Feed, flour and fertiliser mills stack filled bags on pallets by hand beside their packing lines. The work is heavy, and the halls are low, crowded and dusty. These mills need a single-column palletizing robot: a floor-mounted machine that takes one bag at a time from a roller conveyor and lays it, turned as the pattern asks, on pallets around it.

The bags are paper or woven plastic, and many leak air. The robot runs two shifts a day in a fenced cell to ISO 10218, indoors and outside explosion zones. A power or air failure must drop neither the load nor the arm. Mills must be able to fit their own tools.

The maker is a medium-sized machine builder that cuts, bends, machines, welds, paints and assembles. Regional suppliers offer castings, forgings, mouldings, extrusions, printed parts, gears, heat treatment, plating, drives and controls.

| Need | Target or limit |
|---|---|
| Yearly volume | 150 |
| Payload | 80 kg bag |
| Bag size | up to 380 mm wide, 180 mm thick |
| Rate | 6 bags a minute, 90° from conveyor to pallet |
| Reach, turning axis to bag centre | at least 1,700 mm |
| Working turn about the column | at least 300° |
| Stack, with its 150 mm pallet | up to 1,600 mm above the floor |
| Height | at most 3.2 m |
| Fixed base, with its connectors | within 850 × 850 mm |
| Mass | at most 1,000 kg |
| Supply | 380 V three-phase, 50 Hz, 5.75 kW installed; air at 0.6 MPa |
| Tool interface | six M10 on a 125 mm circle, one 10 mm dowel |
| Pick-up conveyor | rollers at 82 mm pitch, 32 mm gaps, open 60 mm below the bag |

---

**What an 80 kg bag at full reach asks**

I allow 47 kg for the gripper, so 127 kg hangs at the wrist. At 1.9 m from the turning axis that is 127 × 9.81 × 1.9 = 2.4 kN·m. The arm brings the overturning moment to about 3.6 kN·m. Six bags a minute leave 10 s a cycle. A loose bag must not slide, so I limit the loaded tool to 2.5 m/s² and the loaded slew to 45°/s.

**Keeping gravity off the horizontal axes**

A jointed arm with horizontal shoulder and elbow axes would reach the pallets. Its shoulder would have to hold 127 × 9.81 × 1.7 = 2.1 kN·m even at the shortest permitted reach, before its own weight. I put slew, elbow and wrist on vertical axes, so that only the lift works against gravity.

An arm that slides through the column could also give the reach, but when drawn in it would stick out far behind. A folding arm doesn't. Its links are 1,210 and 690 mm, 1,900 mm together.

**A counterweight that sets the column's size**

Carriage, arm, forearm and gripper come to about 187 kg. With a bag, the lift would hold 267 × 9.81 = 2.6 kN, above the 2.0 kN that a 2 kW servo gives continuously through a 10:1 gearbox and a 30 mm pinion radius. A 116 kg counterweight on two leaf chains cuts this to 151 × 9.81 = 1.5 kN.

The weight runs inside the column. It is 315 mm long and travels 1,810 mm in a 2,220 mm tube, which leaves 95 mm for nuts, anchors and buffer. In a 200 mm tube with the same wall and gaps it would be over 500 mm long and would not fit. So the column is 250 × 250 × 8 mm S235, and its bending stress is only about 6 MPa.

**Lifting at 900 mm/s**

A 32 mm ball screw with 2 m free length may turn at up to 15.1 × 10⁷ × 28 / 2,000² = 1,060 rpm before whirling comes too near. With a 20 mm lead it would need 2,700 rpm. A module 3 rack has no such limit. The 20-tooth pinion gives 942 mm/s at 3,000 rpm.

Two size 35 rails carry four blocks, 180 mm apart in height. The overhang is about 3.1 kN·m there, or 3,100 / 0.18 / 2 = 8.6 kN a block, near 11 kN while lifting at 2.5 m/s², and about 14 kN when an emergency stop ends 900 mm/s within 65 mm. The rails sit on pads milled after welding, both from one zero.

**Turning the column, elbow and wrist**

The slewing ring has 90 internal teeth and takes an 18-tooth pinion behind a 40:1 gearbox. The 6.4 N·m motor gives 6.4 × 200 = 1,280 N·m, 1,100 after losses. Bag and gripper make 127 × 1.9² = 458 kg·m², and I estimate 250 for the rest. At 2.5 / 1.9 = 1.32 rad/s² that asks 930 N·m. The gearbox stands on an eccentric plate, which sets the backlash from above.

At the elbow a 121:1 cycloidal reducer turns 3.2 N·m into 320 after losses. About 80 kg·m² at 3.6 rad/s² needs 290. Its own bearings carry the forearm. The wrist has a 50:1 gearbox and 100 N·m, against about 50 for a bag and gripper of 10 kg·m² at 5 rad/s². A crossed-roller bearing takes the hanging load.

The upper arm is a 100 × 140 × 8 mm tube, ribbed at its root. Beyond the ribs it carries about 2.5 kN·m, or 20 MPa. This low stress keeps the long arm stiff.

**Holding a bag that leaks air**

Suction cups lose their grip on woven bags, so two jaws reach underneath. Each has six stainless tines, 25 mm wide at 82 mm pitch, which pass between the rollers. With half the bag at the tips, a tine sees 65 N × 180 mm on a 25 × 10 mm section, 28 MPa.

That load also opens each jaw with 392 N × 0.146 m = 57 N·m. The 50 mm cylinder pulls 990 N on a 100 mm lever, 12° off square: 97 N·m. Without air, an end lock rated at 1,340 N holds 131 N·m. The jaws slide along aluminium beams to three widths.

As they open, the tips sweep 49 mm below the bag's underside. The bag is therefore released about 50 mm above the stack.

**Pieces for 150 machines a year**

Patterns and moulds for so many different parts would bring little, because plate, tube and bar give nearly all the shapes. Most plates are laser-cut S235. The slew stop's parts, jaw arms and levers are S355. Tubes are sawn, those of the arms also coped, and round housings are turned and welded on. Seats for ring, rails, reducer and wrist bearing are machined after welding, so that weld distortion doesn't reach them. Pinions are case-hardened 16MnCr5. Duct cap and elbow switch housing are printed in PA12.

Motors, gearboxes, ring, rails, rack, bearings, chains, cylinders, drives and switchgear are bought.

**Cables across four moving joints**

The cabinet turns with the column, so only mains, signals, air and earth cross the slewing joint. They lie in one slack turn inside the drum, and no slip ring is needed. A cable chain follows the lift. Its ends come up to 956 mm apart in height, so it needs 956 + π × 100 = 1,270 mm, and 29 links of 45 mm give 1,305. Free conduit loops cross elbow and wrist.

**When power fails or an axis runs away**

The lift brake holds 16 × 10 / 0.03 = 5.3 kN, enough even if both chains are gone. The slew brake holds 1,600 N·m. Elbow and wrist carry no weight about their axes and have no brakes. Their drives brake them electrically.

Lift switches trip 100 mm before the buffers. A ribbed dog ends the slew 0.7° past its range. I estimate 85 to 90 kN there in a runaway, still to be tested. Where it leaves its post, the dog sees 90 kN × 63 mm on a 114 × 25 mm section, about 480 MPa, and S355 yields at 345. It needs a thicker plate before release. As drawn, the stop may yield locally and must then be inspected.

**Building and servicing it**

The base takes the ring, then the turntable with its dog, then the slew gearbox with its pinion. The column is built separately with rails, rack, counterweight and head, and stood on the turntable. The slew motor is fitted next. Arm, lift drive, bellows, forearm and gripper follow, then cabinet, cover and hoses. The slew drive lifts out with its pinion. A bar through the column carries the counterweight while the chains are changed.

**Check against the brief**

- **Volume:** 150 a year suits these processes. The weldments' machining fixtures are untried.
- **Payload:** met by calculation, to be tested. With 80 kg the lift holds 1.5 of its 2.0 kN, the jaws 57 of 97 N·m.
- **Bag size:** met. There are 436 mm between the arms at the widest setting and 207 mm above the tines.
- **Rate:** to be tested. The loaded turn takes 90 / 45 + 45 / 75 = 2.6 s of the 10.
- **Reach:** met, 1,900 mm.
- **Turn:** met, 340°.
- **Stack:** met. At the top of the lift the opening tines stay above 1,815 mm, and at the bottom 15 mm above the floor.
- **Height:** met, 2,830 mm.
- **Base:** met, about 700 × 760 mm with connectors. Eight M20 anchors are essential, because the machine can tip without them.
- **Mass:** 880 kg by estimate, to be weighed.
- **Supply:** met by the motors, 2 + 2 + 1 + 0.75 = 5.75 kW at 380 V, with cylinders sized for 0.6 MPa. The 24 V supply adds 0.1 kW, and the buyer must say whether the limit counts it.
- **Tool interface:** met, six M10 and one 10 mm dowel on a 125 mm circle.
- **Conveyor:** to be tested. The tips pass 11 mm above the limit of the open depth. Each tine has only 3.5 mm a side between rollers, and the slew's backlash alone lets the tool move 0.15 × 1,900 / 225 = 1.3 mm at full reach. The other gears' play has yet to be added to this.
- **Power or air failure:** lift and jaws hold by calculation, to be tested. But in a power cut the slew brake slows the bag at 1,600 / 708 × 1.9 = 4.3 m/s², above my 2.5, so it may slide off. The robot needs a weaker slew brake or end guards on the jaws.
- **ISO 10218 and dust:** to be tested in the cell, once the safety functions' performance levels are worked out. Bellows cover the rails only above the carriage. Below it, the block seals work alone and need scrapers.

Other weak spots remain. Always lifting at full load and reach, and without slewing loads, the blocks last 50 × (64.6 / 10.8)³ = 10,700 km, about 15,000 hours at 2 m a cycle. That is under four years of two shifts, so they are wear parts. A taller carriage would spread them, but needs a taller column for the same stroke. The height limit leaves 370 mm for that. The life with slewing loads is still to be worked out. Near the ends of its fold the arm can bring the gripper to the column, and only the controller bars those poses. A closer elbow stop must be drawn. The wrist gearbox's seat has 1.7 mm between bore and screw holes, still to be proved in machining. The push buttons sit low, 295 to 505 mm above the floor. IEC 60204-1 asks 600, so they must move up.

design.py (build123d, millimetres) builds the pieces and their assembly, and ends with product, the parts list, where each made piece names the folder of its shop programs. Its other words: bodies: what moves as one, the first standing still; joins: how the copies of a body hold; joints: a tree, each at 0 in the pose drawn; stops: copies that meet at the end of a range; loops: pins that close a linkage; couples: gears, screws, belts and cables; cables: drawn only; order: each copy with the way it comes from, and how far; show: about six seconds of the product at work; stands: false if it is held, hung or bolted down; mounted: what a wall, door or bench holds; slings: cloth or cord fast to two bodies; yearly: how many are made in a year; spec: the ratings, loads, sizes and flows of such a product; drives: what moves each axis; tools: tool points with their payload. Part 1 of 6:

FILE: design.py
"""Single-column bag palletizer: slewing column, lifting arm, folding forearm, wrist and two-jaw tine gripper."""

import math
from functools import cache

from build123d import *


# ---- Axes
UPPER_ARM, FOREARM = 1210, 690  # slew axis to elbow, elbow to wrist
LIFT_DOWN, LIFT_UP = 1050, 750
OVERTRAVEL = 5  # free way to the buffers beyond each end of it; bellows, weight and cable chain allow them 20 more of stroke
LOW_STOP, TOP_STOP = LIFT_DOWN + OVERTRAVEL, LIFT_UP + OVERTRAVEL
SLEW_RANGE, ELBOW_RANGE, WRIST_RANGE = 170, 170, 180
ELBOW_POSE = 90  # from the straight arm
WRIST_POSE = -50  # from the middle of its range: at one end the conduit stops short of the forearm, at the other it trails level under it
JAW_SWING = 50
PAYLOAD = 80

# ---- Threads and fits; screws are class 8.8 or better, and go in with medium threadlocker unless they have a lock nut or washer
PITCH = {3: 0.5, 4: 0.7, 5: 0.8, 6: 1, 8: 1.25, 10: 1.5, 12: 1.75, 16: 2}
CLEAR = {3: 3.4, 4: 4.5, 5: 5.5, 6: 6.6, 8: 9, 10: 11, 12: 13.5, 16: 17.5}
HEAD = {3: 5.5, 4: 7, 5: 8.5, 6: 10, 8: 13, 10: 16, 12: 18, 16: 24}
COUNTERBORE = {5: (10, 6), 8: (15, 9), 10: (18, 11), 12: (20, 13)}
LOCK_NUTS = {8: (13, 6.8, 9.2), 16: (24, 14.8, 19.6)}  # ISO 7040: across flats, thread, overall
CLINCH = {4: (5.4, 7.9), 5: (6.4, 8.7)}  # shank and body of self-clinching nuts
KEYS = {19: (6, 2.5), 20: (6, 2.5), 22: (6, 2.5), 25: (8, 3), 40: (12, 3)}  # DIN 6885: width, height over the shaft
KEY_PLAY, KEYWAY_R = 0.3, 0.5  # over the key's back; corners of the groove in a hardened hub
SLIP = 0.04  # comes off shafts and spigots
LEAD_IN = 1  # chamfer of the large spigots and seats
ORIGIN = [(0, 0)]


def circle(d, count, start=0.0, at=(0, 0)):
    """Points of a bolt circle."""
    turns = [math.radians(start + 360 * k / count) for k in range(count)]
    return [(at[0] + d / 2 * math.cos(a), at[1] + d / 2 * math.sin(a)) for a in turns]


def grid(us, vs):
    return [(u, v) for u in us for v in vs]


def both(a, middle=0):
    return (middle - a, middle + a)


def row(pitch, count, middle=0):
    return [middle + pitch * (k - (count - 1) / 2) for k in range(count)]


def about(middle, points):
    return [(middle[0] + u, middle[1] + v) for u, v in points]


def broken(profile):
    """A turned profile of (r, z) points; a third number chamfers that corner."""
    out = []
    for k, (r, z, *size) in enumerate(profile):
        if not size:
            out.append((r, z))
            continue
        for other in (profile[k - 1], profile[(k + 1) % len(profile)]):
            part = size[0] / math.dist((r, z), other[:2])
            out.append((r + (other[0] - r) * part, z + (other[1] - z) * part))
    return out


# ---- Base
FOOT, FOOT_T, FOOT_R = 700, 20, 20
ANCHOR_D, ANCHORS = 22, grid(both(320), both(255)) + grid(both(255), both(320))  # M20 floor anchors
FOOT_EARTH = (120, -120)  # earth screw inside the drum
DRUM_D, DRUM_T, DRUM_H = 620, 10, 276
DISC_T = 25  # base flange and turntable
GUSSET_L, GUSSET_H, GUSSET_T = 90, 85, 12
INLET, INLET_WALL, INLET_Z, INLET_TURN, INLET_FROM, INLET_TO, INLET_T = 100, 4, 82, -25, 294, 410, 6
INLET_WINDOW = math.degrees(math.asin((INLET / 2 + 0.3) / (DRUM_D / 2 - DRUM_T)))  # half its angle in the drum
INLET_HATCH, INLET_SCREWS = (40, 22), grid(both(38), both(38))  # behind the screwed plate: half its width, and of its straight sides
INLET_SOCKETS = {25: (-16, 12), 20: (22, 18), 14: (12, -24)}  # mains, cell signals, air; all 1.5 pitch

# ---- Slewing ring 616 x 442 x 56 and its drive
RING_D, RING_H, RACE_H, RING_BALL = 616, 56, 44.5, 16
INNER_RACE_D, OUTER_RACE_BORE, RING_TIP_D, FLANGE_BORE = 542, 546, 442, 440
INNER_BOLT_D, OUTER_BOLT_D, RING_BOLTS = 505, 590, 20
INNER_BOLTS, OUTER_BOLTS = circle(INNER_BOLT_D, RING_BOLTS, 9), circle(OUTER_BOLT_D, RING_BOLTS, 9)
FLANGE_CLAMPS = circle(570, 4, 45)  # by which the welding jig centres it on the drum
RING_SEAT, TABLE_SEAT, RING_PLAY = 3, 3, 0.3  # both races sit with this play, and their bolts hold them by friction
FLANGE_SEAT_D, TABLE_SPIGOT_D = INNER_RACE_D + RING_PLAY, OUTER_RACE_BORE - RING_PLAY
SLEW_MODULE, RING_TEETH, SLEW_TEETH, SLEW_WIDTH, SLEW_HUB_D, SLEW_HUB_L = 5, 90, 18, 44, 66, 38
BACKLASH = 0.15  # comes off the pinions' teeth
SLEW_X = SLEW_MODULE * (RING_TEETH - SLEW_TEETH) / 2
RING_Z = FOOT_T + DRUM_H + DISC_T - RING_SEAT
TABLE_Z = RING_Z + RING_H - TABLE_SEAT + DISC_T
TABLE_LOW = TABLE_Z - DISC_T
TABLE_CLAMPS = grid((-100, 40), (0,))  # by which it is clamped for milling
TABLE_NIPPLE = circle(SLEW_MODULE * RING_TEETH, 1, 50)  # greases the ring's teeth
TABLE_WAY, TABLE_WAY_D = (138, 95), 42  # mains, signals and air rise here
TABLE_ACCESS, TABLE_ACCESS_D = INNER_BOLTS[4], 24  # plugged; slewing brings it over each of the inner race's bolts in turn
# The drive stands on an eccentric plate: 5 degrees either way in its slots move the pinion 0.35 into or out of mesh
ECCENTRIC, MOUNT_SEAT_D, MOUNT_T, MOUNT_SPIGOT = (0, -4), 130, 15, 5
MOUNT_EAR = [(-8, 110), (40, 110), (66, 93)]  # about the spigot
MOUNT_SLOT_R, MOUNT_SLOT_W, MOUNT_ANGLES, MOUNT_TURN = 95, 12, (64, 80), 5
MOUNT_ARCS = [sorted((side * (MOUNT_ANGLES[0] - MOUNT_TURN), side * (MOUNT_ANGLES[1] + MOUNT_TURN))) for side in (-1, 1)]
MOUNT_BOLTS = [circle(2 * MOUNT_SLOT_R, 1, side * a, ECCENTRIC)[0] for side in (-1, 1) for a in MOUNT_ANGLES]
WASHER_M10 = (10.5, 20, 2)

# ---- Slew stop in the drum: a ribbed dog under the turntable meets two buffers 0.7 degrees past each end of the range; they end a runaway at full speed
DOG_T, DOG_POST, DOG_TIP, DOG_Z, DOG_HEEL = 25, (90, 205), 293, (170, 284), 60  # radii and heights
DOG_RIB_AT, DOG_RIB_W, DOG_RIB_H, DOG_RIB_TOE = 180, 60, 160, 15  # as thick as the dog
DOG_FOOT_R, DOG_FOOT_W, DOG_FOOT_T, DOG_BOLTS = (76, 217), 250, 25, grid((-160, -100), both(100))
SLEW_STOP_T, SLEW_STOP_X, SLEW_STOP_Z = 15, (236, DRUM_D / 2 - DRUM_T - 0.1), (160, FOOT_T + DRUM_H)
SLEW_BUFFERS, SLEW_BUFFER_WAYS = grid((268,), (*both(8, 202), *both(8, 254))), (-1, 1, -1, 1)
FLAT_BUFFER = (50, 20, 12)  # diameter, height, stud

# ---- Servo motors and planetary gearboxes, catalogue sizes
MOTORS = {
    "main": dict(frame=130, length=225, flange=12, pilot=110, circle=145, bolt=8, shaft=22, reach=55, brake=40),
    "elbow": dict(frame=130, length=147, flange=12, pilot=110, circle=145, bolt=8, shaft=22, reach=55, brake=0),
    "wrist": dict(frame=80, length=170, flange=8, pilot=70, circle=90, bolt=5, shaft=19, reach=35, brake=0),
}
MOTOR_PILOT, ENCODER_L, PLUG_L = 5, 34, 26
GEARBOXES = {
    "slew": dict(body=140, length=190, adapter=130, corner=29, pilot=80, circle=100, bolt=10, shaft=40, collar=8, reach=89, motor="main", ratio=40),
    "lift": dict(body=120, length=150, adapter=130, corner=8, pilot=80, circle=100, bolt=8, shaft=25, collar=8, reach=55, motor="main", ratio=10),
    "wrist": dict(body=90, length=92, adapter=90, corner=5, pilot=60, circle=70, bolt=6, shaft=20, collar=6, reach=40, motor="wrist", ratio=50),
}
GEARBOX_PILOT, INPUT_SCREW_Z = 4, -20  # the input hub's set screw, from the motor's flange
MOTOR_BOLTS = {kind: circle(m["circle"], 4, 45) for kind, m in MOTORS.items()}
GEARBOX_BOLTS = {kind: circle(g["circle"], 4, 45) for kind, g in GEARBOXES.items()}
SLEW_PINION_Z = TABLE_Z + MOUNT_T - GEARBOXES["slew"]["collar"] - SLEW_HUB_L - SLEW_WIDTH
SLEW_WASHER = (56, 6)

# ---- Column
COLUMN, COLUMN_WALL, COLUMN_X = 250, 8, -30
COLUMN_L = 2220
FRONT_X, REAR_X, SIDE_Y = COLUMN_X - COLUMN / 2, COLUMN_X + COLUMN / 2, COLUMN / 2
SOLE_T, SOLE_FRONT, SOLE_REAR, SOLE_Y, SOLE_CORNER = 20, -242, 107, 175, 38
SOLE_BOLTS = grid(row(60, 4, COLUMN_X), both(152))
SOLE_DOWELS = grid((COLUMN_X,), both(152))
SOLE_BRIDGE, GUIDE_PLAY, GUIDE_FUNNEL = 56, 0.5, 28  # the bridge seats the guide rods, and carries the weight until its chains are on
BRIDGE_RELIEF, RELIEF_Y = 2, 115  # the sole bears on its faced rim only
SOLE_SEAT, SOLE_SEAT_R, SOLE_ISLAND = 1, 10, 110  # milled into the turntable, parallel to the ring's seat
SOLE_SEAT_X, SOLE_SEAT_Y = (SOLE_FRONT - 1, SOLE_REAR + 1), both(SOLE_Y + 1)
SOLE_CLAMPS = grid((COLUMN_X,), both(45))  # by which the welding jig holds it
COLUMN_Z = TABLE_Z - SOLE_SEAT + SOLE_T
CAP_Z = COLUMN_Z + COLUMN_L
CLEAT, CLEAT_H, CLEAT_L, CLEAT_BOLT_Y = 25, 30, 200, 72  # screwed in, so that the weight goes in and out at the top
CLEAT_SCREWS = grid(both(40), (-18,))
CLEAT_X = both(COLUMN / 2 - COLUMN_WALL - CLEAT / 2, COLUMN_X)
COLUMN_EARTH = (0, 835)  # under the drive cover
LUG_X, LUG_Z, LUG_H, LUG_OUT, LUG_T, LUG_HOLE = -60, 2548, 64, 24, 12, 24  # hoisting lugs

# ---- Size 35 rails on milled pads
RAIL_Y, RAIL_L, RAIL_W, RAIL_H, RAIL_PITCH, RAIL_BOLTS, RAIL_GRIP = 88, 2160, 34, 29, 80, 27, 17
RAIL_Z = COLUMN_Z + RAIL_L / 2  # they stand on the sole
RAIL_HOLES = grid(row(RAIL_PITCH, RAIL_BOLTS), (0,))
PAD_W, PAD_T, PAD_STOCK = 40, 10, 12
BLOCK_L, BLOCK_W, BLOCK_H, BLOCK_GAP, BLOCK_SPAN = 112, 70, 48, 7.5, 180
BLOCK_HOLES = grid(both(25), both(25))
RAIL_X = FRONT_X - PAD_T

# ---- Carriage
CARRIAGE_W, CARRIAGE_H, CARRIAGE_T, CARRIAGE_SEAT, CARRIAGE_Z = 340, 300, 20, 1, 1640
CARRIAGE_BACK = RAIL_X - BLOCK_H + CARRIAGE_SEAT
CARRIAGE_X = CARRIAGE_BACK - CARRIAGE_T
CARRIAGE_TOP = CARRIAGE_Z + CARRIAGE_H / 2
BLOCKS = grid(both(RAIL_Y), both(BLOCK_SPAN / 2))
CARRIAGE_BOLTS = [(y + u, z + v) for y, z in BLOCKS for u, v in BLOCK_HOLES]
CARRIAGE_VENTS = grid((0,), (10, 100))  # into the arm
CARRIAGE_CLAMPS = grid((140,), (-110, 40))  # by these and the tow plate's holes the weldment is held for milling
YOKE_L, YOKE_W, YOKE_T = 50, 96, 30  # chain anchor block and buffer block
YOKE_TOP = CARRIAGE_TOP - 5

# ---- Rack drive on the far side of the column
LIFT_MODULE, LIFT_TEETH, LIFT_WIDTH, LIFT_HUB_D, LIFT_HUB_L = 3, 20, 30, 45, 16
RACK_TEETH, RACK_W, RACK_BACK, RACK_HOLE, RACK_X = 212, 30, 26, 17, -121  # the pitch line lies at RACK_X
RACK_PITCH = math.pi * LIFT_MODULE
RACK_L = RACK_TEETH * RACK_PITCH
RACK_HOLES = row(125, 16)
RACK_PAD_L, RACK_PAD_HOLES = 2000, grid(RACK_HOLES, (0,))
DRIVE_X, DRIVE_Z = RACK_X - LIFT_MODULE * LIFT_TEETH / 2, 1680
RACK_Z = DRIVE_Z - 16 * RACK_PITCH  # its middle
DRIVE_T, DRIVE_H, DRIVE_REAR, DRIVE_REAR_H = 20, 216, 68, 150  # its rear edge is the limit switches' flag
DRIVE_BOLTS, DRIVE_DOWELS, DRIVE_EARTH = (*both(76), *both(96)), both(45), (-20, -80)
DRIVE_Y = CARRIAGE_W / 2 + DRIVE_T
DRIVE_EDGE = CARRIAGE_X + CARRIAGE_T / 2 - DRIVE_X  # the line of its screws
LIFT_PINION_Y = DRIVE_Y - GEARBOXES["lift"]["collar"] - LIFT_HUB_L - LIFT_WIDTH

# ---- Head: cap, flange bearings UCF206, chain wheels and hood
CAP_T, CAP_REAR, CAP_Y = 20, 122, 150
CAP_TOP = CAP_Z + CAP_T
HEAD_X, HEAD_Z, HEAD_SHAFT_D, HEAD_SHAFT_L = -115, CAP_TOP + 83, 30, 236
STAND_W, STAND_H, STAND_T, STAND_SLOT, STAND_Y, STAND_BOLT = 125, 148, 15, 40, 100, 45
UCF_SIDE, UCF_T, UCF_HOLES = 108, 14, grid(both(41.5), both(41.5))
CHAIN_D, CHAIN_R, CHAIN_Y, CHAIN_WAY_D = 14, 75, 35, 40  # leaf chain LH1022; its anchors pass the cap
CHAIN_FRONT, CHAIN_REAR = both(CHAIN_R, HEAD_X)
WHEEL_D, WHEEL_W, WHEEL_GROOVE, WHEEL_HUB_D, WHEEL_HUB_L = 158, 26, 16, 56, 16
HOOD_W, HOOD_H, HOOD_FRONT, HOOD_REAR, HOOD_FOOT, HOOD_R = 144, 175, -210, -26, 22, 45
HOOD_SCREWS = grid((HOOD_FRONT - 13, HOOD_REAR + 13), both(50))
SHEET, SHEET_R = 1.5, 1.5

# ---- Counterweight in the column
SLAB, SLAB_T, SLABS, SLAB_R, END_T, WEIGHT_Z = 222, 25, 11, 15, 20, 1212
WEIGHT_TOP = WEIGHT_Z + 2 * END_T + SLABS * SLAB_T
GUIDE_D, GUIDE_L, GUIDES = 20, COLUMN_L + 15, grid((0,), both(82))
COLUMN_GUIDES = about((COLUMN_X, 0), GUIDES)
TIES, TIE_L = grid(both(68), (0,)), 360
WEIGHT_ANCHORS = grid((CHAIN_REAR - COLUMN_X,), both(CHAIN_Y))
BUSH_D, BUSH_PRESS, BUSH_L, BUSH_GRIP, BUSH_BARB, BUSH_COLLAR_D, BUSH_COLLAR_T, BUSH_PLAY = 25, 0.08, 24, 20.8, 0.4, 31, 3, 0.4
ANCHOR_H, ANCHOR_TAKE_UP, ANCHOR_STUDS = 45, 50, {"Weight anchor": 18, "Carriage anchor": 95}  # the studs take up 2% of chain wear
PROP_D, PROP_AT = 21, (40, WEIGHT_Z + LIFT_DOWN - 16)  # a bar through the column carries the weight while the chains are changed

# ---- Buffers and limit switches
LIFT_BUFFER = (40, 40, 16)  # diameter, height, stud; 785 N/mm: two take 215 J in 17 mm below, one 150 J in 20 mm above
LOW_BUFFERS, TOP_BUFFER_X = grid((-184,), both(26)), -180  # between the rails
BUFFER_BLOCK_Z = COLUMN_Z + LIFT_BUFFER[1] + LOW_STOP
POST_L = CAP_Z - YOKE_TOP - TOP_STOP - LIFT_BUFFER[1]
SWITCH_D, SWITCH_L, SWITCH_OUT, SWITCH_PITCH, SWITCH_GAP = 12, 55, 20, 1, 4  # inductive, M12 x 1; the gap is half its range, and is set by its thread
SWITCH_BRACKET = dict(t=3, width=32, foot=42, height=78)
SWITCH_H, SWITCH_SCREWS = 55, grid((20, 33), (0,))
SWITCH_X, SWITCH_AHEAD = DRIVE_X + DRIVE_REAR + SWITCH_GAP + SWITCH_OUT, 100  # they trip this far before the buffers; the loaded lift stops in 65
SWITCH_Z = (DRIVE_Z - DRIVE_REAR_H / 2 - LOW_STOP + SWITCH_AHEAD, DRIVE_Z + DRIVE_REAR_H / 2 + TOP_STOP - SWITCH_AHEAD)

# ---- Bellows over the rails
BELLOWS_W, BELLOWS_DEPTH, FOLD, FOLDS, FRAME_T, FRAME_LIP = 300, 74, 33, 29, 2, 24
FOLD_OUT = 7  # the crests stand out beyond the frames, which makes each fold 38 deep: it opens to 68, and the stroke asks 66
FRAME_RELIEF_D = 62  # round the top buffer, which swells as it is pressed in, and round its post
FRAME_SCREW_Y, FRAME_SCREW_Z = 95, 10  # the screws lie this far inside the edge of carriage and cap
BELLOWS_Z = CARRIAGE_TOP + 2 * FRAME_T
BELLOWS_H = CAP_Z - 2 * FRAME_T - BELLOWS_Z

# ---- Cable duct and cable chain 25 x 57
DUCT_X, DUCT_OUT, DUCT_Z, DUCT_L, DUCT_FLANGE, DUCT_LEG, DUCT_LEG_Z, DUCT_R = 45, 65, 495, 2090, 22, 40, 925, 4
DUCT_SIDE_SCREWS = grid((DUCT_X - 13,), (*row(440, 2, 780), *row(360, 3, 2140)))  # below and above the cable chain
DUCT_REAR_SCREWS = [(-SIDE_Y + DUCT_LEG - 12, z) for z in row(510, 4, 1745)]
DUCT_WINDOW = ((-SIDE_Y - 56, -SIDE_Y - 14), (1668, 1742))
DUCT_CAP_H, DUCT_CAP_SPIGOT, DUCT_CAP_BOSS, INSERT_L = 40, 22, (34, 72), 6
TRACK_PITCH, TRACK_R, TRACK_H, TRACK_W, TRACK_SIDE, TRACK_LINKS, TRACK_END = 45, 100, 40, 76, 9, 29, 35
TRACK_X, TRACK_Y, TRACK_Z, TRACK_RISE = -77, -169, 1140, 545  # middle of its bend; the moving run
TRACK_FALL = round(TRACK_LINKS * TRACK_PITCH - math.pi * TRACK_R - TRACK_RISE)  # the fixed run
TRACK_SCREWS = both(17)
TRACK_MOVING = (TRACK_X - TRACK_R - TRACK_H / 2, TRACK_Z + TRACK_RISE + TRACK_END - 12)  # x of the seat, z of the screws
TRACK_FIXED = (TRACK_X + TRACK_R - TRACK_H / 2, TRACK_Z + TRACK_FALL + TRACK_END - 12)
TOW_T, TOW_SCREWS = TRACK_MOVING[0] - CARRIAGE_BACK, grid((-152,), (1650, 1750))
TRACK_BRACKET = dict(t=6, width=44, foot=44, height=82)
TRACK_BRACKET_SCREWS = grid((32,), both(12))

# ---- Upper arm and elbow
ARM_H, ARM_W, ARM_WALL, ARM_Z = 140, 100, 8, 1695
ARM_SPAN = UPPER_ARM + CARRIAGE_X  # carriage face to elbow axis
RIB_L, RIB_H, RIB_T, RIB_Y = 275, 130, 8, 38
RIB_TURN = 6.5  # the ribs run together toward their tips, clear of the folded wrist
ARM_INLET, ARM_OUTLET = (78, 42), (ARM_SPAN - 148, 30)  # cable holes below and above: distance from the root, diameter
GLAND_D, GLAND_PITCH, GLAND_L, ARM_GLAND = 32, 1.5, 32, ARM_SPAN - 190  # grips the elbow's conduit
CONDUIT_D = {"carriage": 32, "elbow": 28.5, "wrist": 21.2}
ELBOW_D, ELBOW_Z, ELBOW_H, ELBOW_ROOF, ELBOW_CORNER = 210, 1620, 158, 26, 2
RV_BODY, RV_FLANGE, RV_CARRIER, RV_Z, RV_H, RV_FLANGE_Z, RV_FLANGE_T, RV_RATIO = 160, 189, 128, 1645, 65, 20, 24, 121  # size 40E
RV_BOLTS, RV_OUTPUT_BOLTS, RV_DOWEL, RV_PILOT = circle(175, 16, 11.25), circle(90, 6), circle(90, 1, 30), 50
SEAL_D, SEAL_BORE, SEAL_H = 190, 160, 15  # radial shaft seal, DIN 3760
RV_SHOULDER = RV_Z + RV_FLANGE_Z + RV_FLANGE_T - ELBOW_Z
ORING_D, ORING_CORD, ORING_RECESS = MOTORS["elbow"]["pilot"], 2.5, (3.2, 2)  # under the motor and on the hub, squeezed 20%
NIPPLE_Z, RV_SCREW_Z = 118, -40  # grease nipple; the input gear's set screw, from the motor's flange
GREASE_OUT_Z = 30  # the plugged hole by which old grease leaves
ELBOW_PROFILE = broken([
    (SEAL_D / 2, 0, 1), (ELBOW_D / 2, 0, 1), (ELBOW_D / 2, ELBOW_H, 2),
    (MOTORS["elbow"]["pilot"] / 2 + ORING_RECESS[0], ELBOW_H), (MOTORS["elbow"]["pilot"] / 2 + ORING_RECESS[0], ELBOW_H - ORING_RECESS[1]),
    (MOTORS["elbow"]["pilot"] / 2, ELBOW_H - ORING_RECESS[1], 0.3), (MOTORS["elbow"]["pilot"] / 2, ELBOW_H - ELBOW_ROOF), (RV_BODY / 2, ELBOW_H - ELBOW_ROOF, ELBOW_CORNER),
    (RV_BODY / 2, RV_SHOULDER, 0.5), (SEAL_D / 2, RV_SHOULDER)])
NOSE_L, NOSE_W, NOSE_H, NOSE_Z, NOSE_WALL, NOSE_FLOOR, NOSE_R = 166, 70, 142, 10, 4, 14, 14  # housing of the elbow's zero switch
NOSE_SWITCH_X, NOSE_SCREWS = 138, grid((0,), (92, 128))
SLEEVE_D, SLEEVE_L, SLEEVE_FLANGE_D, SLEEVE_FLANGE_T = 9, 50, 12, 2  # they take the screws' preload

# ---- Forearm and wrist
FOREARM_S, FOREARM_WALL, FOREARM_Z = 90, 5, 1564
BARREL_D, BARREL_Z = 175, 1512  # elbow hub and wrist housing
HUB_H, HUB_BORE, HUB_FACE = 104, 145, RV_Z - BARREL_Z
HUB_PROFILE = broken([
    (HUB_BORE / 2, 0, 0.5), (BARREL_D / 2, 0, 0.5), (BARREL_D / 2, HUB_H, 1), (SEAL_BORE / 2, HUB_H), (SEAL_BORE / 2, HUB_FACE - ORING_RECESS[1], 2),
    (ORING_D / 2, HUB_FACE - ORING_RECESS[1]), (ORING_D / 2, HUB_FACE, 0.3),
    ((RV_PILOT - SLIP) / 2, HUB_FACE), ((RV_PILOT - SLIP) / 2, HUB_FACE + 4, 0.8), (0, HUB_FACE + 4), (0, HUB_H - 1), (HUB_BORE / 2, HUB_H - 1, 2)])
HUB_COVER_T, HUB_COVER_SCREWS = 2, circle((BARREL_D + HUB_BORE) / 2, 4, 45)
BUMPER_X, BUMPER_W, BUMPER_H, BUMPER_SCREWS = (260, 340), 40, 12, grid((280, 320), (0,))  # on the forearm, from the elbow axis
ELBOW_STOP = ELBOW_RANGE + 0.5  # here it meets a wedge under the upper arm
WRIST_H, WRIST_TOP, WRIST_ROOM, WRIST_NECK = 108, 10, 135, 56
RIM_D, RIM_T, RIM_PLAY, RIM_TAB_L, RIM_TAB_W = 186, 5, 0.4, 140, 40  # round the wrist housing's foot
ZERO_PIN, ZERO_PIN_D = [(-112, 0)], 8  # a pin through tab and gripper plate sets the wrist's zero
ROLLER_D, ROLLER_BORE, ROLLER_H, ROLLER_TRACK = 165, 80, 22, 124  # crossed-roller bearing CRBF8022AT
ROLLER_OUTER_BOLTS, ROLLER_INNER_BOLTS = circle(148, 10, 18), circle(97, 10, 18)
WRIST_PROFILE = broken([
    (ROLLER_D / 2, 0, 0.5), (BARREL_D / 2, 0, 0.5), (BARREL_D / 2, WRIST_H, 2),
    (GEARBOXES["wrist"]["pilot"] / 2, WRIST_H, 0.4), (GEARBOXES["wrist"]["pilot"] / 2, WRIST_H - WRIST_TOP),
    (WRIST_ROOM / 2, WRIST_H - WRIST_TOP, 2), (WRIST_ROOM / 2, ROLLER_H, 0.5), (ROLLER_D / 2, ROLLER_H)])
TOOL_D, TOOL_T, TOOL_STEP, TOOL_PILOT = 150, 16, 10, 60  # bolts and dowel of ISO 9409-1-125-6-M10
TOOL_BOLTS, TOOL_DOWEL = circle(125, 6, 30), circle(125, 1)
TOOL_Z = BARREL_Z - TOOL_STEP - TOOL_T
SPINDLE_L, SPINDLE_GRIP, SPINDLE_RELIEF, SPINDLE_SEAT_D = 126, 40, 30, 112
SPINDLE_STEM_D, SPINDLE_STEM_TOP = 64, 70  # under the clamp
# The spindle's neck is a slit clamp: two M8 12.9 screws, tightened to 27 N m, grip the gearbox's shaft with 240 N m, and the key only backs them
CLAMP_L, CLAMP_SLIT, CLAMP_SEAT, CLAMP_SCREWS = 36, 2, 14, grid((18,), (97, 111))
CLAMP_FLAT, CLAMP_SAW = (21, 97, 10), (37, 105, 31.5)  # y, z and radius with which the screws' seat and the slit run out
CLAMP_KEY_HOLES = [(y, z - TOOL_T - TOOL_STEP) for y, z in CLAMP_SCREWS]  # plugged, in the housing
SPINDLE_PROFILE = broken([
    (SPINDLE_RELIEF / 2, -5, 0.5), ((TOOL_PILOT - SLIP) / 2, -5, 0.8), ((TOOL_PILOT - SLIP) / 2, 0), (TOOL_D / 2, 0, 1), (TOOL_D / 2, TOOL_T, 1),
    (SPINDLE_SEAT_D / 2, TOOL_T), (SPINDLE_SEAT_D / 2, TOOL_T + TOOL_STEP), (ROLLER_BORE / 2, TOOL_T + TOOL_STEP), (ROLLER_BORE / 2, TOOL_T + TOOL_STEP + ROLLER_H - 1, 1),
    (SPINDLE_STEM_D / 2, TOOL_T + TOOL_STEP + ROLLER_H - 1, 3), (SPINDLE_STEM_D / 2, SPINDLE_STEM_TOP, 1), (WRIST_NECK / 2, SPINDLE_STEM_TOP, 1),
    (WRIST_NECK / 2, SPINDLE_L, 1), (GEARBOXES["wrist"]["shaft"] / 2, SPINDLE_L, 0.8),
    (GEARBOXES["wrist"]["shaft"] / 2, SPINDLE_L - SPINDLE_GRIP), (SPINDLE_RELIEF / 2, SPINDLE_L - SPINDLE_GRIP)])
HOSE_BRACKET = dict(t=5, width=46, foot=42, height=131, lip=54)
HOSE_CLIP_AT, HOSE_CLIP_TURN = (-42, -13), 30  # under the lip; it holds the upper end of the wrist's conduit
HOSE_AT, HOSE_H, HOSE_SCREWS, FOREARM_EARTH = 530, 96, grid((28,), both(12)), 555

# ---- Gripper, about the wrist axis at the height of the jaw shafts
GRIP_T, GRIP_W, GRIP_L, GRIP_WINDOW = 8, 250, 460, (90, 135)
BEAM_L, BEAM_W, BEAM_H, BEAM_Y = 560, 40, 80, 210  # slot 8 profile 40 x 80
SLOT_W, SLOT_LIP, SLOT_ROOM, SLOT_DEPTH = 8.2, 4, 20, 12.5
UCP_H, UCP_L, UCP_W, UCP_BASE, UCP_BOLT, UCP_SLOT = 36.5, 140, 38, 16, 52.5, (19, 13)  # pillow block UCP205
UCP_WASHER = (8.4, 21, 4)  # DIN 7349
BEAM_TOP = UCP_H + BEAM_H
JAW_X, JAW_Z = 153, TOOL_Z - GRIP_T - BEAM_TOP
JAW_SETTINGS = (0, 28, 56)  # each jaw slides out along the beams, its cylinder to the next bushes: shut, they are 334, 390 or 446 apart
GRIP_BOLTS = grid((*both(40), *both(105)), both(BEAM_Y))
JAW_SHAFT_D, JAW_END_D, JAW_Y, SWING_T = 25, 20, 236, 15
JAW_SHAFT_END = JAW_Y + SWING_T - 0.5
JAW_KEY_L, LEVER_KEY_L, JAW_WASHER = 14, 25, (44, 5)
# Swing arm with the jaw shut: x outward, y up from the shaft; each (x, y, radius)
SWING_TAIL, SWING_HUB, SWING_KNEE, SWING_END = (-37, 63, 9), (0, 0, 28), (38, -42, 19), (24, -220, 15)
TINE_BAR_SCREWS, SIDE_ROD_AT, SWING_SLOT = grid((24,), (-195, -220)), (33, -108), ((31, -130), (28, -168), 12)
TINE_BAR_T, TINE_BAR_H, TINE_BAR_AT, SIDE_ROD_D = 20, 50, (24, -207.5), 16
TINES, TINE_PITCH, TINE_W, TINE_T, TINE_R, TINE_L, TINE_LEG = 6, 82, 25, 10, 15, 190, 75
TINE_SCREWS = (41, 63)  # above the tine's underside
TINE_HEEL = (TINE_BAR_AT[0] + TINE_BAR_T / 2 + TINE_T, TINE_BAR_AT[1] + TINE_BAR_H / 2 - TINE_LEG)
LEVER_L, LEVER_OPEN, LEVER_T, LEVER_HUB, LEVER_EYE, PIN_D, PIN_BUSH_D = 100, 145, 15, 25, 13, 12, 14  # 12 degrees off square to the rod when shut
LEVER_KNEE = (70, 14, 15)  # clears the clevis when open: distance, degrees ahead of the pin, radius
CYLINDER_S, CYLINDER_BORE, CYLINDER_TILT, CYLINDER_CAP, STROKE, ROD_D = 62, 50, 9, 28, 75, 20
CYLINDER_FRONT, CYLINDER_REAR, TRUNNION_PIN, TRUNNION_D, TRUNNION_W = -50, 118, 182, 16, 76  # along it from the trunnion; TRUNNION_PIN with the rod out
TRUNNION_L, TRUNNION_BUSH = 16, dict(d=20, length=12, flange=24, t=2)
CLEVIS, CLEVIS_GAP, CYLINDER_SCREWS = 28, 16, grid(both(21.5), both(21.5))
PIN_AT = (JAW_X + LEVER_L * math.cos(math.radians(LEVER_OPEN)), LEVER_L * math.sin(math.radians(LEVER_OPEN)))
TRUNNION = (PIN_AT[0] + TRUNNION_PIN * math.cos(math.radians(CYLINDER_TILT)), PIN_AT[1] + TRUNNION_PIN * math.sin(math.radians(CYLINDER_TILT)))
TRUNNION_SEATS = [(side * (TRUNNION[0] + out), TRUNNION[1]) for side in (-1, 1) for out in JAW_SETTINGS]
PIN_GROOVE, PIN_CLIP_T = 9, 1.1  # DIN 6799
PIN_PROFILE = broken([
    (0, -CLEVIS / 2 - 3), (8, -CLEVIS / 2 - 3, 0.5), (8, -CLEVIS / 2), ((PIN_D - SLIP) / 2, -CLEVIS / 2), ((PIN_D - SLIP) / 2, CLEVIS / 2 + 0.3),
    (PIN_GROOVE / 2, CLEVIS / 2 + 0.3), (PIN_GROOVE / 2, CLEVIS / 2 + 1.5), ((PIN_D - SLIP) / 2, CLEVIS / 2 + 1.5), ((PIN_D - SLIP) / 2, CLEVIS / 2 + 4.5, 0.8), (0, CLEVIS / 2 + 4.5)])
CHEEK_T, CHEEK_H, CHEEK_Y, CHEEK_TAB, CHEEK_TAB_W, CHEEK_TAB_X, CHEEK_R = 5, 38, TRUNNION_W / 2 + TRUNNION_BUSH["t"] + 0.3, 44, 44, 100, 5
CHEEK_SCREWS = grid(both(CHEEK_TAB_X), (CHEEK_Y + 31,))
VALVE_W, VALVE_OUT, VALVE_Z, VALVE_SCREWS = 50, 50, (62, 106), grid(both(15), (BEAM_TOP - BEAM_W / 2,))
CLIP_AT, CLIP_H, CLIP_BASE = (-110, BEAM_TOP - BEAM_W / 2), 18, 3  # holds the wrist's conduit level along the front beam, 50 under the forearm
VALVE_INLET, VALVE_OUTLETS = (-BEAM_Y - 58, 76), grid((-BEAM_Y - 52, -BEAM_Y - 63), (88, 72))

# ---- Cabinet behind the column, and the cover of the slew drive
COVER_W = 240
CAB_X, CAB_L, CAB_Z, CAB_H, CAB_LIP, DOOR_T = 320, 283, 260, 490, 20, 2
CAB_NEAR, CAB_FAR = -COVER_W / 2, 280
CAB_REAR, CAB_TOP = CAB_X + CAB_L, CAB_Z + CAB_H
CAB_WINDOW = ((-112, -62), (600, 730))
CAB_BOLTS = grid(both(80), (450, 510, 570))
DOOR_SCREWS = grid((-90, 130), (CAB_Z + 12, CAB_TOP - 12))
HINGE_D, HINGE_L, HINGE_PIN, HINGE_LEAF, HINGE_OUT = 12, 30, (7, 22), (26, 3), (1, 7)  # each half of a lift-off hinge; its axis from the door's corner
HINGES = [(CAB_REAR + DOOR_T + HINGE_OUT[0], CAB_FAR + HINGE_OUT[1], z) for z in (CAB_Z + 80, CAB_TOP - 80)]
ISOLATOR_AT, ISOLATOR_S, ISOLATOR_L, ISOLATOR_HOLES = (200, 700), 48, 55, grid(both(18), both(18))  # on the door
CAB_BRACKET = dict(t=5, width=236, foot=65, height=190)
CAB_BRACKET_SCREWS, BRACKET_BOLT_ROOM = grid((48,), (0, *both(82))), 22
BUTTON_D, LAMP_D = 22, 12
BUTTONS, LAMPS = grid((514,), row(42, 6, 400)), grid((556, 584), row(42, 6, 396))
STOP_AT, FAN_AT, OUTLET_AT = (500, 715), (480, 445), (0, 655)  # the air comes in low on the far side, and leaves high on the door
FAN, FAN_T, FAN_WAY, FAN_HOLES, FILTER_T = 120, 38, 114, grid(both(52.5), both(52.5)), 8
SHELL_EARTH, DOOR_EARTH, STUD_L = (570, 60), (240, 330), 12
PANEL_T, PANEL_Y, PANEL_H, PANEL_Z = 6, (CAB_NEAR + 5, CAB_FAR - 5), 445, CAB_Z + CAB_H / 2  # mounting plate and all on it
PANEL_X, PANEL_EARTH = CAB_X + SHEET + PANEL_T, (10, 495)
LUG_PALM, PLAIN_WASHER, LOCK_WASHER = 1, (5.3, 10, 1), (5.3, 10, 0.6)  # the coat is masked under each earth lug
UNIT_H, UNIT_EAR = 160, 6
UNIT_SIZES = {"large drive": (80, 180), "small drive": (55, 170), "controller": (85, 110)}  # width, depth
DRIVES_Z = 612  # one row: 12 apart, 26 from the wall, 56 under the roof and 62 over the controller
UNITS = {"slew": ("large drive", -14, DRIVES_Z), "lift": ("large drive", 78, DRIVES_Z), "elbow": ("small drive", 158, DRIVES_Z),
         "wrist": ("small drive", 225, DRIVES_Z), "controller": ("controller", -62, 390)}
UNIT_SCREWS = [(y, z + dz) for _, y, z in UNITS.values() for dz in both(UNIT_H / 2 - UNIT_EAR)]
DIN_Y, DIN_Z, DIN_L, DIN_SCREWS = 125, 326, 270, row(110, 3)  # rail TH35 of EN 60715
DIN_UNITS = {"breaker": (54, 70, 24), "contactor": (45, 86, 75), "safety relay": (45, 105, 122), "supply": (55, 100, 176), "terminals": (45, 45, 230)}  # width, depth, y
BOARD_L, BOARD_W, BOARD_T, BOARD_AT, BOARD_STAND = 120, 90, 1.6, (165, 450), 16
BOARD_R, STANDOFF_D, BOARD_HOLES = 3, 4.2, grid(both(55), both(40))
BOARD_SUPPLY, BOARD_INPUT, BOARD_OUTPUTS = (-40, 31), (20, 31), grid(row(24, 4), (-33,))  # its plugs
COVER_REAR, COVER_TOP, COVER_R, COVER_LIP = 358, 883, 95, 22
ENTRY_X, ENTRY_W, ENTRY_H, ENTRY_T, ENTRY_FOOT = 182, 80, 63, 10, (28, 4)  # closes the cover's notch round the cables, and grips them
ENTRY_Y, ENTRY_SCREWS = COVER_W / 2 + SHEET + 0.5, grid(both(26), (19,))
THICK_ROW, THIN_ROW = (442, 9.4), (428, 6.4)  # its two slots: height above the floor, opening
COVER_SIDE_SCREWS, COVER_LIP_SCREWS = grid((342,), (450, 730)), grid(both(60), (COVER_TOP + 12,))
GROMMET_AT, GROMMET_D = (200, 858), 20
GROMMETS = {  # hole, bore, wall
    "Cover grommet": (GROMMET_D, 9.4, SHEET), "Table grommet": (TABLE_WAY_D, 34, DISC_T), "Inlet grommet": (ARM_INLET[1], 34, ARM_WALL),
    "Outlet grommet": (ARM_OUTLET[1], 24, ARM_WALL)}
WINDOW_R, WINDOWS = 6, {"Cabinet grommet": (CAB_WINDOW, CAB_X), "Duct grommet": (DUCT_WINDOW, DUCT_X)}  # lined with grommet strip
RESISTOR_X, RESISTOR_Y, RESISTOR_Z = (-146, 190), (-315, -195), (14, 76)
RESISTOR_SCREWS = grid(both(90), (-185,))


# ======== Features that the pieces share
UP, DOWN, RIGHT, LEFT, FAR, NEAR = (0, 0, 1), (0, 0, -1), (1, 0, 0), (-1, 0, 0), (0, 1, 0), (0, -1, 0)
AXES = {"X": Vector(RIGHT), "Y": Vector(FAR), "Z": Vector(UP)}
STANDING = (Align.CENTER, Align.CENTER, Align.MIN)


def point(axis, at, along):
    """The point at 'along' on that axis; 'at' holds the other two coordinates in their usual order."""
    return {"X": (along, *at), "Y": (at[0], along, at[1]), "Z": (*at, along)}[axis]


def facing(origin, z, x=None):
    """The place at origin whose z, and x if given, point those ways."""
    return Plane(origin, x or (RIGHT if abs(Vector(z).X) < 0.5 else FAR), z).location


def places(axis, points, along, way=1):
    return [facing(point(axis, p, along), AXES[axis] * way) for p in points]


def block(x, y, z, mode=Mode.ADD):
    with Locations((min(x), min(y), min(z))):
        Box(abs(x[1] - x[0]), abs(y[1] - y[0]), abs(z[1] - z[0]), align=Align.MIN, mode=mode)


def rods(axis, points, d, a, b, mode=Mode.ADD):
    with Locations(*places(axis, points, min(a, b))):
        Cylinder(d / 2, abs(b - a), align=STANDING, mode=mode)


def holes(axis, points, d, a, b):
    rods(axis, points, d, a, b, Mode.SUBTRACT)


def drilled(axis, points, d, face, end):
    """Blind holes that end in a drill's point."""
    holes(axis, points, d, face, end)
    with Locations(*places(axis, points, end, math.copysign(1, end - face))):
        Cone(d / 2, 0, 0.3 * d, align=STANDING, mode=Mode.SUBTRACT)


def tapped(axis, points, m, face, end):
    """Blind threads, drilled three pitches deeper."""
    drilled(axis, points, m - PITCH[m], face, end + math.copysign(3 * PITCH[m], end - face))
    holes(axis, points, m, face, end)


def counterbored(axis, points, m, face, back):
    holes(axis, points, CLEAR[m], face, back)
    holes(axis, points, COUNTERBORE[m][0], face, face + math.copysign(COUNTERBORE[m][1], back - face))


def countersunk(points, d, mouth_d, face):
    """Lead-ins of 45 degrees to holes in a face that looks up."""
    with Locations(*places("Z", points, face, -1)):
        Cone(mouth_d / 2, d / 2, (mouth_d - d) / 2, align=STANDING, mode=Mode.SUBTRACT)


def key(d, a, b):
    """A parallel key on the +x side of a shaft along z."""
    block((0, d / 2 + KEYS[d][1]), both(KEYS[d][0] / 2 - 0.02), (a, b))


def keyway_section(d, r=0):
    """The groove for that key in a hub."""
    return rounded((0, d / 2 + KEYS[d][1] + KEY_PLAY), both(KEYS[d][0] / 2), r)


def keyway(d, a, b, r=0):
    prism(keyway_section(d, r), "Z", a, b, Mode.SUBTRACT)


def outline(points, r=0):
    with BuildSketch() as s:
        turn = sum(a[0] * b[1] - a[1] * b[0] for a, b in zip(points, [*points[1:], points[0]]))
        Polygon(*(points if turn > 0 else points[::-1]), align=None)
        if r:
            fillet(s.vertices(), r)
    return s.sketch


def rounded(x, y, r):
    return outline([(x[0], y[0]), (x[1], y[0]), (x[1], y[1]), (x[0], y[1])], r)


def octagon(half, flat, r=0):
    """A square with cut corners: half its width, and half of each side that is left."""
    return outline([(half, -flat), (half, flat), (flat, half), (-flat, half), (-half, flat), (-half, -flat), (-flat, -half), (flat, -half)], r)


def slots(points, size):
    with BuildSketch() as s:
        with Locations(*points):
            SlotOverall(*size)
    return s.sketch


def turned(profile, mode=Mode.ADD):
    revolve(Plane.XZ * outline(profile), Axis.Z, mode=mode)


def prism(sketch, axis, a, b, mode=Mode.ADD):
    """The sketch, drawn in the other two coordinates, from a to b along the axis."""
    plane = {"X": Plane.YZ.offset(a), "Y": Plane.XZ.offset(-a), "Z": Plane.XY.offset(a)}[axis]
    extrude(plane * sketch, abs(b - a), dir=AXES[axis] * math.copysign(1, b - a), mode=mode)


def tube_section(w, h, wall):
    """A cold-formed hollow section."""
    with BuildSketch() as s:
        RectangleRounded(w, h, 2 * wall)
        RectangleRounded(w - 2 * wall, h - 2 * wall, wall, mode=Mode.SUBTRACT)
    return s.sketch


def strip(path, t, radii):
    """The section of a bent sheet: its middle line, and the inside radius of each bend."""
    with BuildSketch() as s:
        with BuildLine():
            FilletPolyline(*path, radius=[r + t / 2 for r in radii])
        trace(line_width=t)
    return s.sketch


def angle_section(bracket):
    """A bent bracket: its foot lies on z = 0 toward +x, its back stands on x = 0."""
    t = bracket["t"]
    return [(bracket["foot"], t / 2), (t / 2, t / 2), (t / 2, bracket["height"])], t, [1.25 * t]


def angle(bracket):
    prism(strip(*angle_section(bracket)), "Y", *both(bracket["width"] / 2))


def belted(*circles):
    """The outline round a chain of circles (x, y, radius), each joined to the next by tangents."""
    with BuildSketch() as s:
        for (x0, y0, r0), (x1, y1, r1) in zip(circles, circles[1:]):
            way, lean = math.atan2(y1 - y0, x1 - x0), math.acos((r0 - r1) / math.hypot(x1 - x0, y1 - y0))
            add(outline([(x + r * math.cos(way + side * lean), y + r * math.sin(way + side * lean))
                         for x, y, r, side in ((x0, y0, r0, 1), (x1, y1, r1, 1), (x1, y1, r1, -1), (x0, y0, r0, -1))]))
        for x, y, r in circles:
            with Locations((x, y)):
                Circle(r)
    return s.sketch


ROOT_FILLET = ((0.4, 0), (0.24, 0.05), (0.14, 0.14), (0.06, 0.3))  # as the hob leaves it: out from the flank and up from the root, in modules


def gear(module, teeth, tip, root, thinner):
    """A wheel with involute teeth of 20 degrees; one tooth points along +x."""
    pitch = module * teeth / 2
    base = pitch * math.cos(math.radians(20))
    involute = lambda r: math.tan(math.acos(base / r)) - math.acos(base / r)
    half = lambda r: (math.pi * module / 2 - thinner) / (2 * pitch) + involute(pitch) - involute(max(r, base))
    polar = lambda r, a: (r * math.cos(a), r * math.sin(a))
    low = max(root, base)
    foot = half(root) + (root < base) * ROOT_FILLET[0][0] * module / root
    radii = [low + (tip - low) * f for f in (0, 0.1, 0.3, 0.6, 1)]
    with BuildSketch() as s:
        with BuildLine():
            for k in range(teeth):
                a, step = 2 * math.pi * k / teeth, 2 * math.pi / teeth
                for side in (-1, 1):
                    Spline(*[polar(r, a + side * half(r)) for r in radii])
                    if root < base:
                        Spline(*[polar(root + up * module, a + side * (half(base) + out * module / root)) for out, up in ROOT_FILLET], polar(base, a + side * half(base)))
                ThreePointArc(polar(tip, a - half(tip)), polar(tip, a), polar(tip, a + half(tip)))
                ThreePointArc(polar(root, a + foot), polar(root, a + step / 2), polar(root, a + step - foot))
        make_face()
    return s.sketch


def hexagon(across):
    with BuildSketch() as s:
        RegularPolygon(across / 2, 6, major_radius=False)
    return s.sketch


def pinion(module, teeth):
    return gear(module, teeth, module * (teeth / 2 + 1), module * (teeth / 2 - 1.25), BACKLASH)


def ring_profile(bore, outside, length):
    return broken([(bore / 2, 0, 0.8), (outside / 2, 0, 0.8), (outside / 2, length, 0.8), (bore / 2, length, 0.8)])


def pinion_profile(bore, tip_d, width, hub_d, hub_l):
    return broken([(bore / 2, 0, 0.8), (tip_d / 2, 0, 0.8), (tip_d / 2, width, 0.8), (hub_d / 2, width, 1), (hub_d / 2, width + hub_l, 0.8), (bore / 2, width + hub_l, 0.8)])


SLEW_PINION_PROFILE = pinion_profile(GEARBOXES["slew"]["shaft"], SLEW_MODULE * (SLEW_TEETH + 2), SLEW_WIDTH, SLEW_HUB_D, SLEW_HUB_L)
LIFT_PINION_PROFILE = pinion_profile(GEARBOXES["lift"]["shaft"], LIFT_MODULE * (LIFT_TEETH + 2), LIFT_WIDTH, LIFT_HUB_D, LIFT_HUB_L)
WHEEL_PROFILE = broken([
    (HEAD_SHAFT_D / 2, -WHEEL_W / 2, 0.8), (WHEEL_D / 2, -WHEEL_W / 2, 1), (WHEEL_D / 2, -WHEEL_GROOVE / 2), (CHAIN_R - CHAIN_D / 2, -WHEEL_GROOVE / 2),
    (CHAIN_R - CHAIN_D / 2, WHEEL_GROOVE / 2), (WHEEL_D / 2, WHEEL_GROOVE / 2), (WHEEL_D / 2, WHEEL_W / 2, 1), (WHEEL_HUB_D / 2, WHEEL_W / 2),
    (WHEEL_HUB_D / 2, WHEEL_W / 2 + WHEEL_HUB_L, 1), (HEAD_SHAFT_D / 2, WHEEL_W / 2 + WHEEL_HUB_L, 0.8)])
BUSH_PROFILE = broken([
    ((GUIDE_D + BUSH_PLAY) / 2, -BUSH_L, 0.5), (BUSH_D / 2 - 0.3, -BUSH_L), (BUSH_D / 2 + BUSH_BARB, -BUSH_GRIP - 0.7), (BUSH_D / 2 + BUSH_BARB, -BUSH_GRIP),
    ((BUSH_D + BUSH_PRESS) / 2, -BUSH_GRIP), ((BUSH_D + BUSH_PRESS) / 2, 0), (BUSH_COLLAR_D / 2, 0),
    (BUSH_COLLAR_D / 2, BUSH_COLLAR_T, 0.5), ((GUIDE_D + BUSH_PLAY) / 2, BUSH_COLLAR_T, 0.5)])
HEAD_SHAFT_PROFILE = broken([(0, -HEAD_SHAFT_L / 2), ((HEAD_SHAFT_D - SLIP) / 2, -HEAD_SHAFT_L / 2, 1), ((HEAD_SHAFT_D - SLIP) / 2, HEAD_SHAFT_L / 2, 1), (0, HEAD_SHAFT_L / 2)])
JAW_SHAFT_HALF = [((JAW_SHAFT_D - SLIP) / 2, JAW_Y, 0.5), ((JAW_END_D - SLIP) / 2, JAW_Y), ((JAW_END_D - SLIP) / 2, JAW_SHAFT_END, 0.5), (0, JAW_SHAFT_END)]
JAW_SHAFT_PROFILE = broken([(r, -z, *c) for r, z, *c in JAW_SHAFT_HALF[::-1]] + JAW_SHAFT_HALF)


# ======== Base
@cache
def make_foot_plate():
    with BuildPart() as p:
        prism(rounded(both(FOOT / 2), both(FOOT / 2), FOOT_R), "Z", 0, FOOT_T)
        holes("Z", ANCHORS, ANCHOR_D, 0, FOOT_T)
        holes("Z", [FOOT_EARTH], 5, 0, FOOT_T)
    return p.part

@cache
def make_drum():
    """Rolled from plate and seam-welded; the window on +x takes the inlet box."""
    with BuildPart() as p:
        rods("Z", ORIGIN, DRUM_D, 0, DRUM_H)
        holes("Z", ORIGIN, DRUM_D - 2 * DRUM_T, 0, DRUM_H)
        spread = DRUM_D * math.tan(math.radians(INLET_WINDOW))
        prism(outline([(0, 0), (DRUM_D, -spread), (DRUM_D, spread)]), "Z", *both(INLET / 2 + SLIP, INLET_Z - FOOT_T), Mode.SUBTRACT)
    return p.part


@cache
def make_base_flange():
    with BuildPart() as p:
        turned(broken([(FLANGE_BORE / 2, 0), (DRUM_D / 2, 0), (DRUM_D / 2, DISC_T), (FLANGE_SEAT_D / 2, DISC_T, LEAD_IN),
                       (FLANGE_SEAT_D / 2, DISC_T - RING_SEAT), (FLANGE_BORE / 2, DISC_T - RING_SEAT)]))
        holes("Z", INNER_BOLTS, 12, 0, DISC_T)
        holes("Z", FLANGE_CLAMPS, CLEAR[8], 0, DISC_T)
    return p.part


@cache
def make_gusset():
    with BuildPart() as p:
        with BuildSketch():
            with BuildLine():
                Polyline((GUSSET_L, 10), (GUSSET_L, 0), (10, 0), (0, 10), (0, GUSSET_H), (10, GUSSET_H))
                RadiusArc((10, GUSSET_H), (GUSSET_L, 10), 1.2 * GUSSET_L)
            make_face()
        extrude(amount=GUSSET_T / 2, both=True)
    return p.part


@cache
def make_inlet_box():
    with BuildPart() as p:
        prism(tube_section(INLET, INLET, INLET_WALL), "X", 0, INLET_TO - INLET_T - INLET_FROM)
    return p.part


def inlet_blank():
    prism(rounded(both(INLET / 2), both(INLET / 2), 2 * INLET_WALL), "Z", 0, INLET_T)


@cache
def make_inlet_frame():
    with BuildPart() as p:
        inlet_blank()
        prism(octagon(*INLET_HATCH, 4), "Z", 0, INLET_T, Mode.SUBTRACT)
        holes("Z", INLET_SCREWS, 5, 0, INLET_T)
    return p.part


@cache
def make_inlet_plate():
    """Comes off with its sockets, so that the cables through the slewing ring can be changed."""
    with BuildPart() as p:
        inlet_blank()
        holes("Z", INLET_SCREWS, CLEAR[5], 0, INLET_T)
        for d, at in INLET_SOCKETS.items():
            holes("Z", [at], d, 0, INLET_T)
    return p.part


@cache
def make_socket(d):
    """A keyed panel socket or air coupling that screws into a wall below z = 0."""
    with BuildPart() as p:
        rods("Z", ORIGIN, d, -12, 20)
        prism(hexagon(d + 4), "Z", 0, 5)
        holes("Z", ORIGIN, d - 5, 8, 20)
        block((d / 2 - 4, d / 2 - 2), both(1), (8, 18))
    return p.part


# ======== Slew
@cache
def make_inner_race():
    with BuildPart() as p:
        rods("Z", ORIGIN, INNER_RACE_D, 0, RACE_H)
        with Locations((0, 0, RING_H / 2)):
            Torus((INNER_RACE_D + OUTER_RACE_BORE) / 4, RING_BALL / 2)  # the row of balls
        prism(gear(SLEW_MODULE, RING_TEETH, SLEW_MODULE * (RING_TEETH / 2 + 1.25), RING_TIP_D / 2, 0), "Z", 0, RACE_H, Mode.SUBTRACT)
        counterbored("Z", INNER_BOLTS, 12, RACE_H, 0)
    return p.part


@cache
def make_outer_race():
    with BuildPart() as p:
        rods("Z", ORIGIN, RING_D, RING_H - RACE_H, RING_H)
        holes("Z", ORIGIN, OUTER_RACE_BORE, 0, RING_H)
        with Locations((0, 0, RING_H / 2)):
            Torus((INNER_RACE_D + OUTER_RACE_BORE) / 4, RING_BALL / 2 + 0.1, mode=Mode.SUBTRACT)
        holes("Z", OUTER_BOLTS, 12, RING_H - 28, RING_H)
    return p.part


MOUNT_SEAT, TABLE_MOUNT = about((SLEW_X, 0), [ECCENTRIC]), about((SLEW_X, 0), MOUNT_BOLTS)
TABLE_BRACKET = [(CAB_X - x, y) for x, y in CAB_BRACKET_SCREWS]
TABLE_ENTRIES = [(ENTRY_X + x, way * (ENTRY_Y + y)) for way in (-1, 1) for x, y in ENTRY_SCREWS]


@cache
def make_turntable():
    with BuildPart() as p:
        turned(broken([(0, 0), (TABLE_SPIGOT_D / 2, 0, LEAD_IN), (TABLE_SPIGOT_D / 2, TABLE_SEAT), (DRUM_D / 2, TABLE_SEAT), (DRUM_D / 2, DISC_T), (0, DISC_T)]))
        with BuildSketch(mode=Mode.PRIVATE) as seat:
            add(rounded(SOLE_SEAT_X, SOLE_SEAT_Y, SOLE_SEAT_R))
            add(rounded(both(SOLE_ISLAND, COLUMN_X), both(SOLE_ISLAND), 0), mode=Mode.SUBTRACT)
        prism(seat.sketch, "Z", DISC_T - SOLE_SEAT, DISC_T, Mode.SUBTRACT)
        holes("Z", OUTER_BOLTS, CLEAR[12], 0, DISC_T)
        holes("Z", MOUNT_SEAT, MOUNT_SEAT_D, 0, DISC_T)  # the drive lifts out through it with its pinion
        holes("Z", [TABLE_WAY], TABLE_WAY_D, 0, DISC_T)
        holes("Z", [TABLE_ACCESS], TABLE_ACCESS_D, 0, DISC_T)
        for points, d in ((SOLE_BOLTS + DOG_BOLTS, 16), (SOLE_DOWELS, 12), (TABLE_BRACKET + TABLE_MOUNT, 10), (RESISTOR_SCREWS + TABLE_NIPPLE, 6), (TABLE_ENTRIES, 5), (TABLE_CLAMPS, CLEAR[8])):
            holes("Z", points, d, 0, DISC_T)
    return p.part


MOUNT_SPIGOT_D = MOUNT_SEAT_D - 2 * SLIP
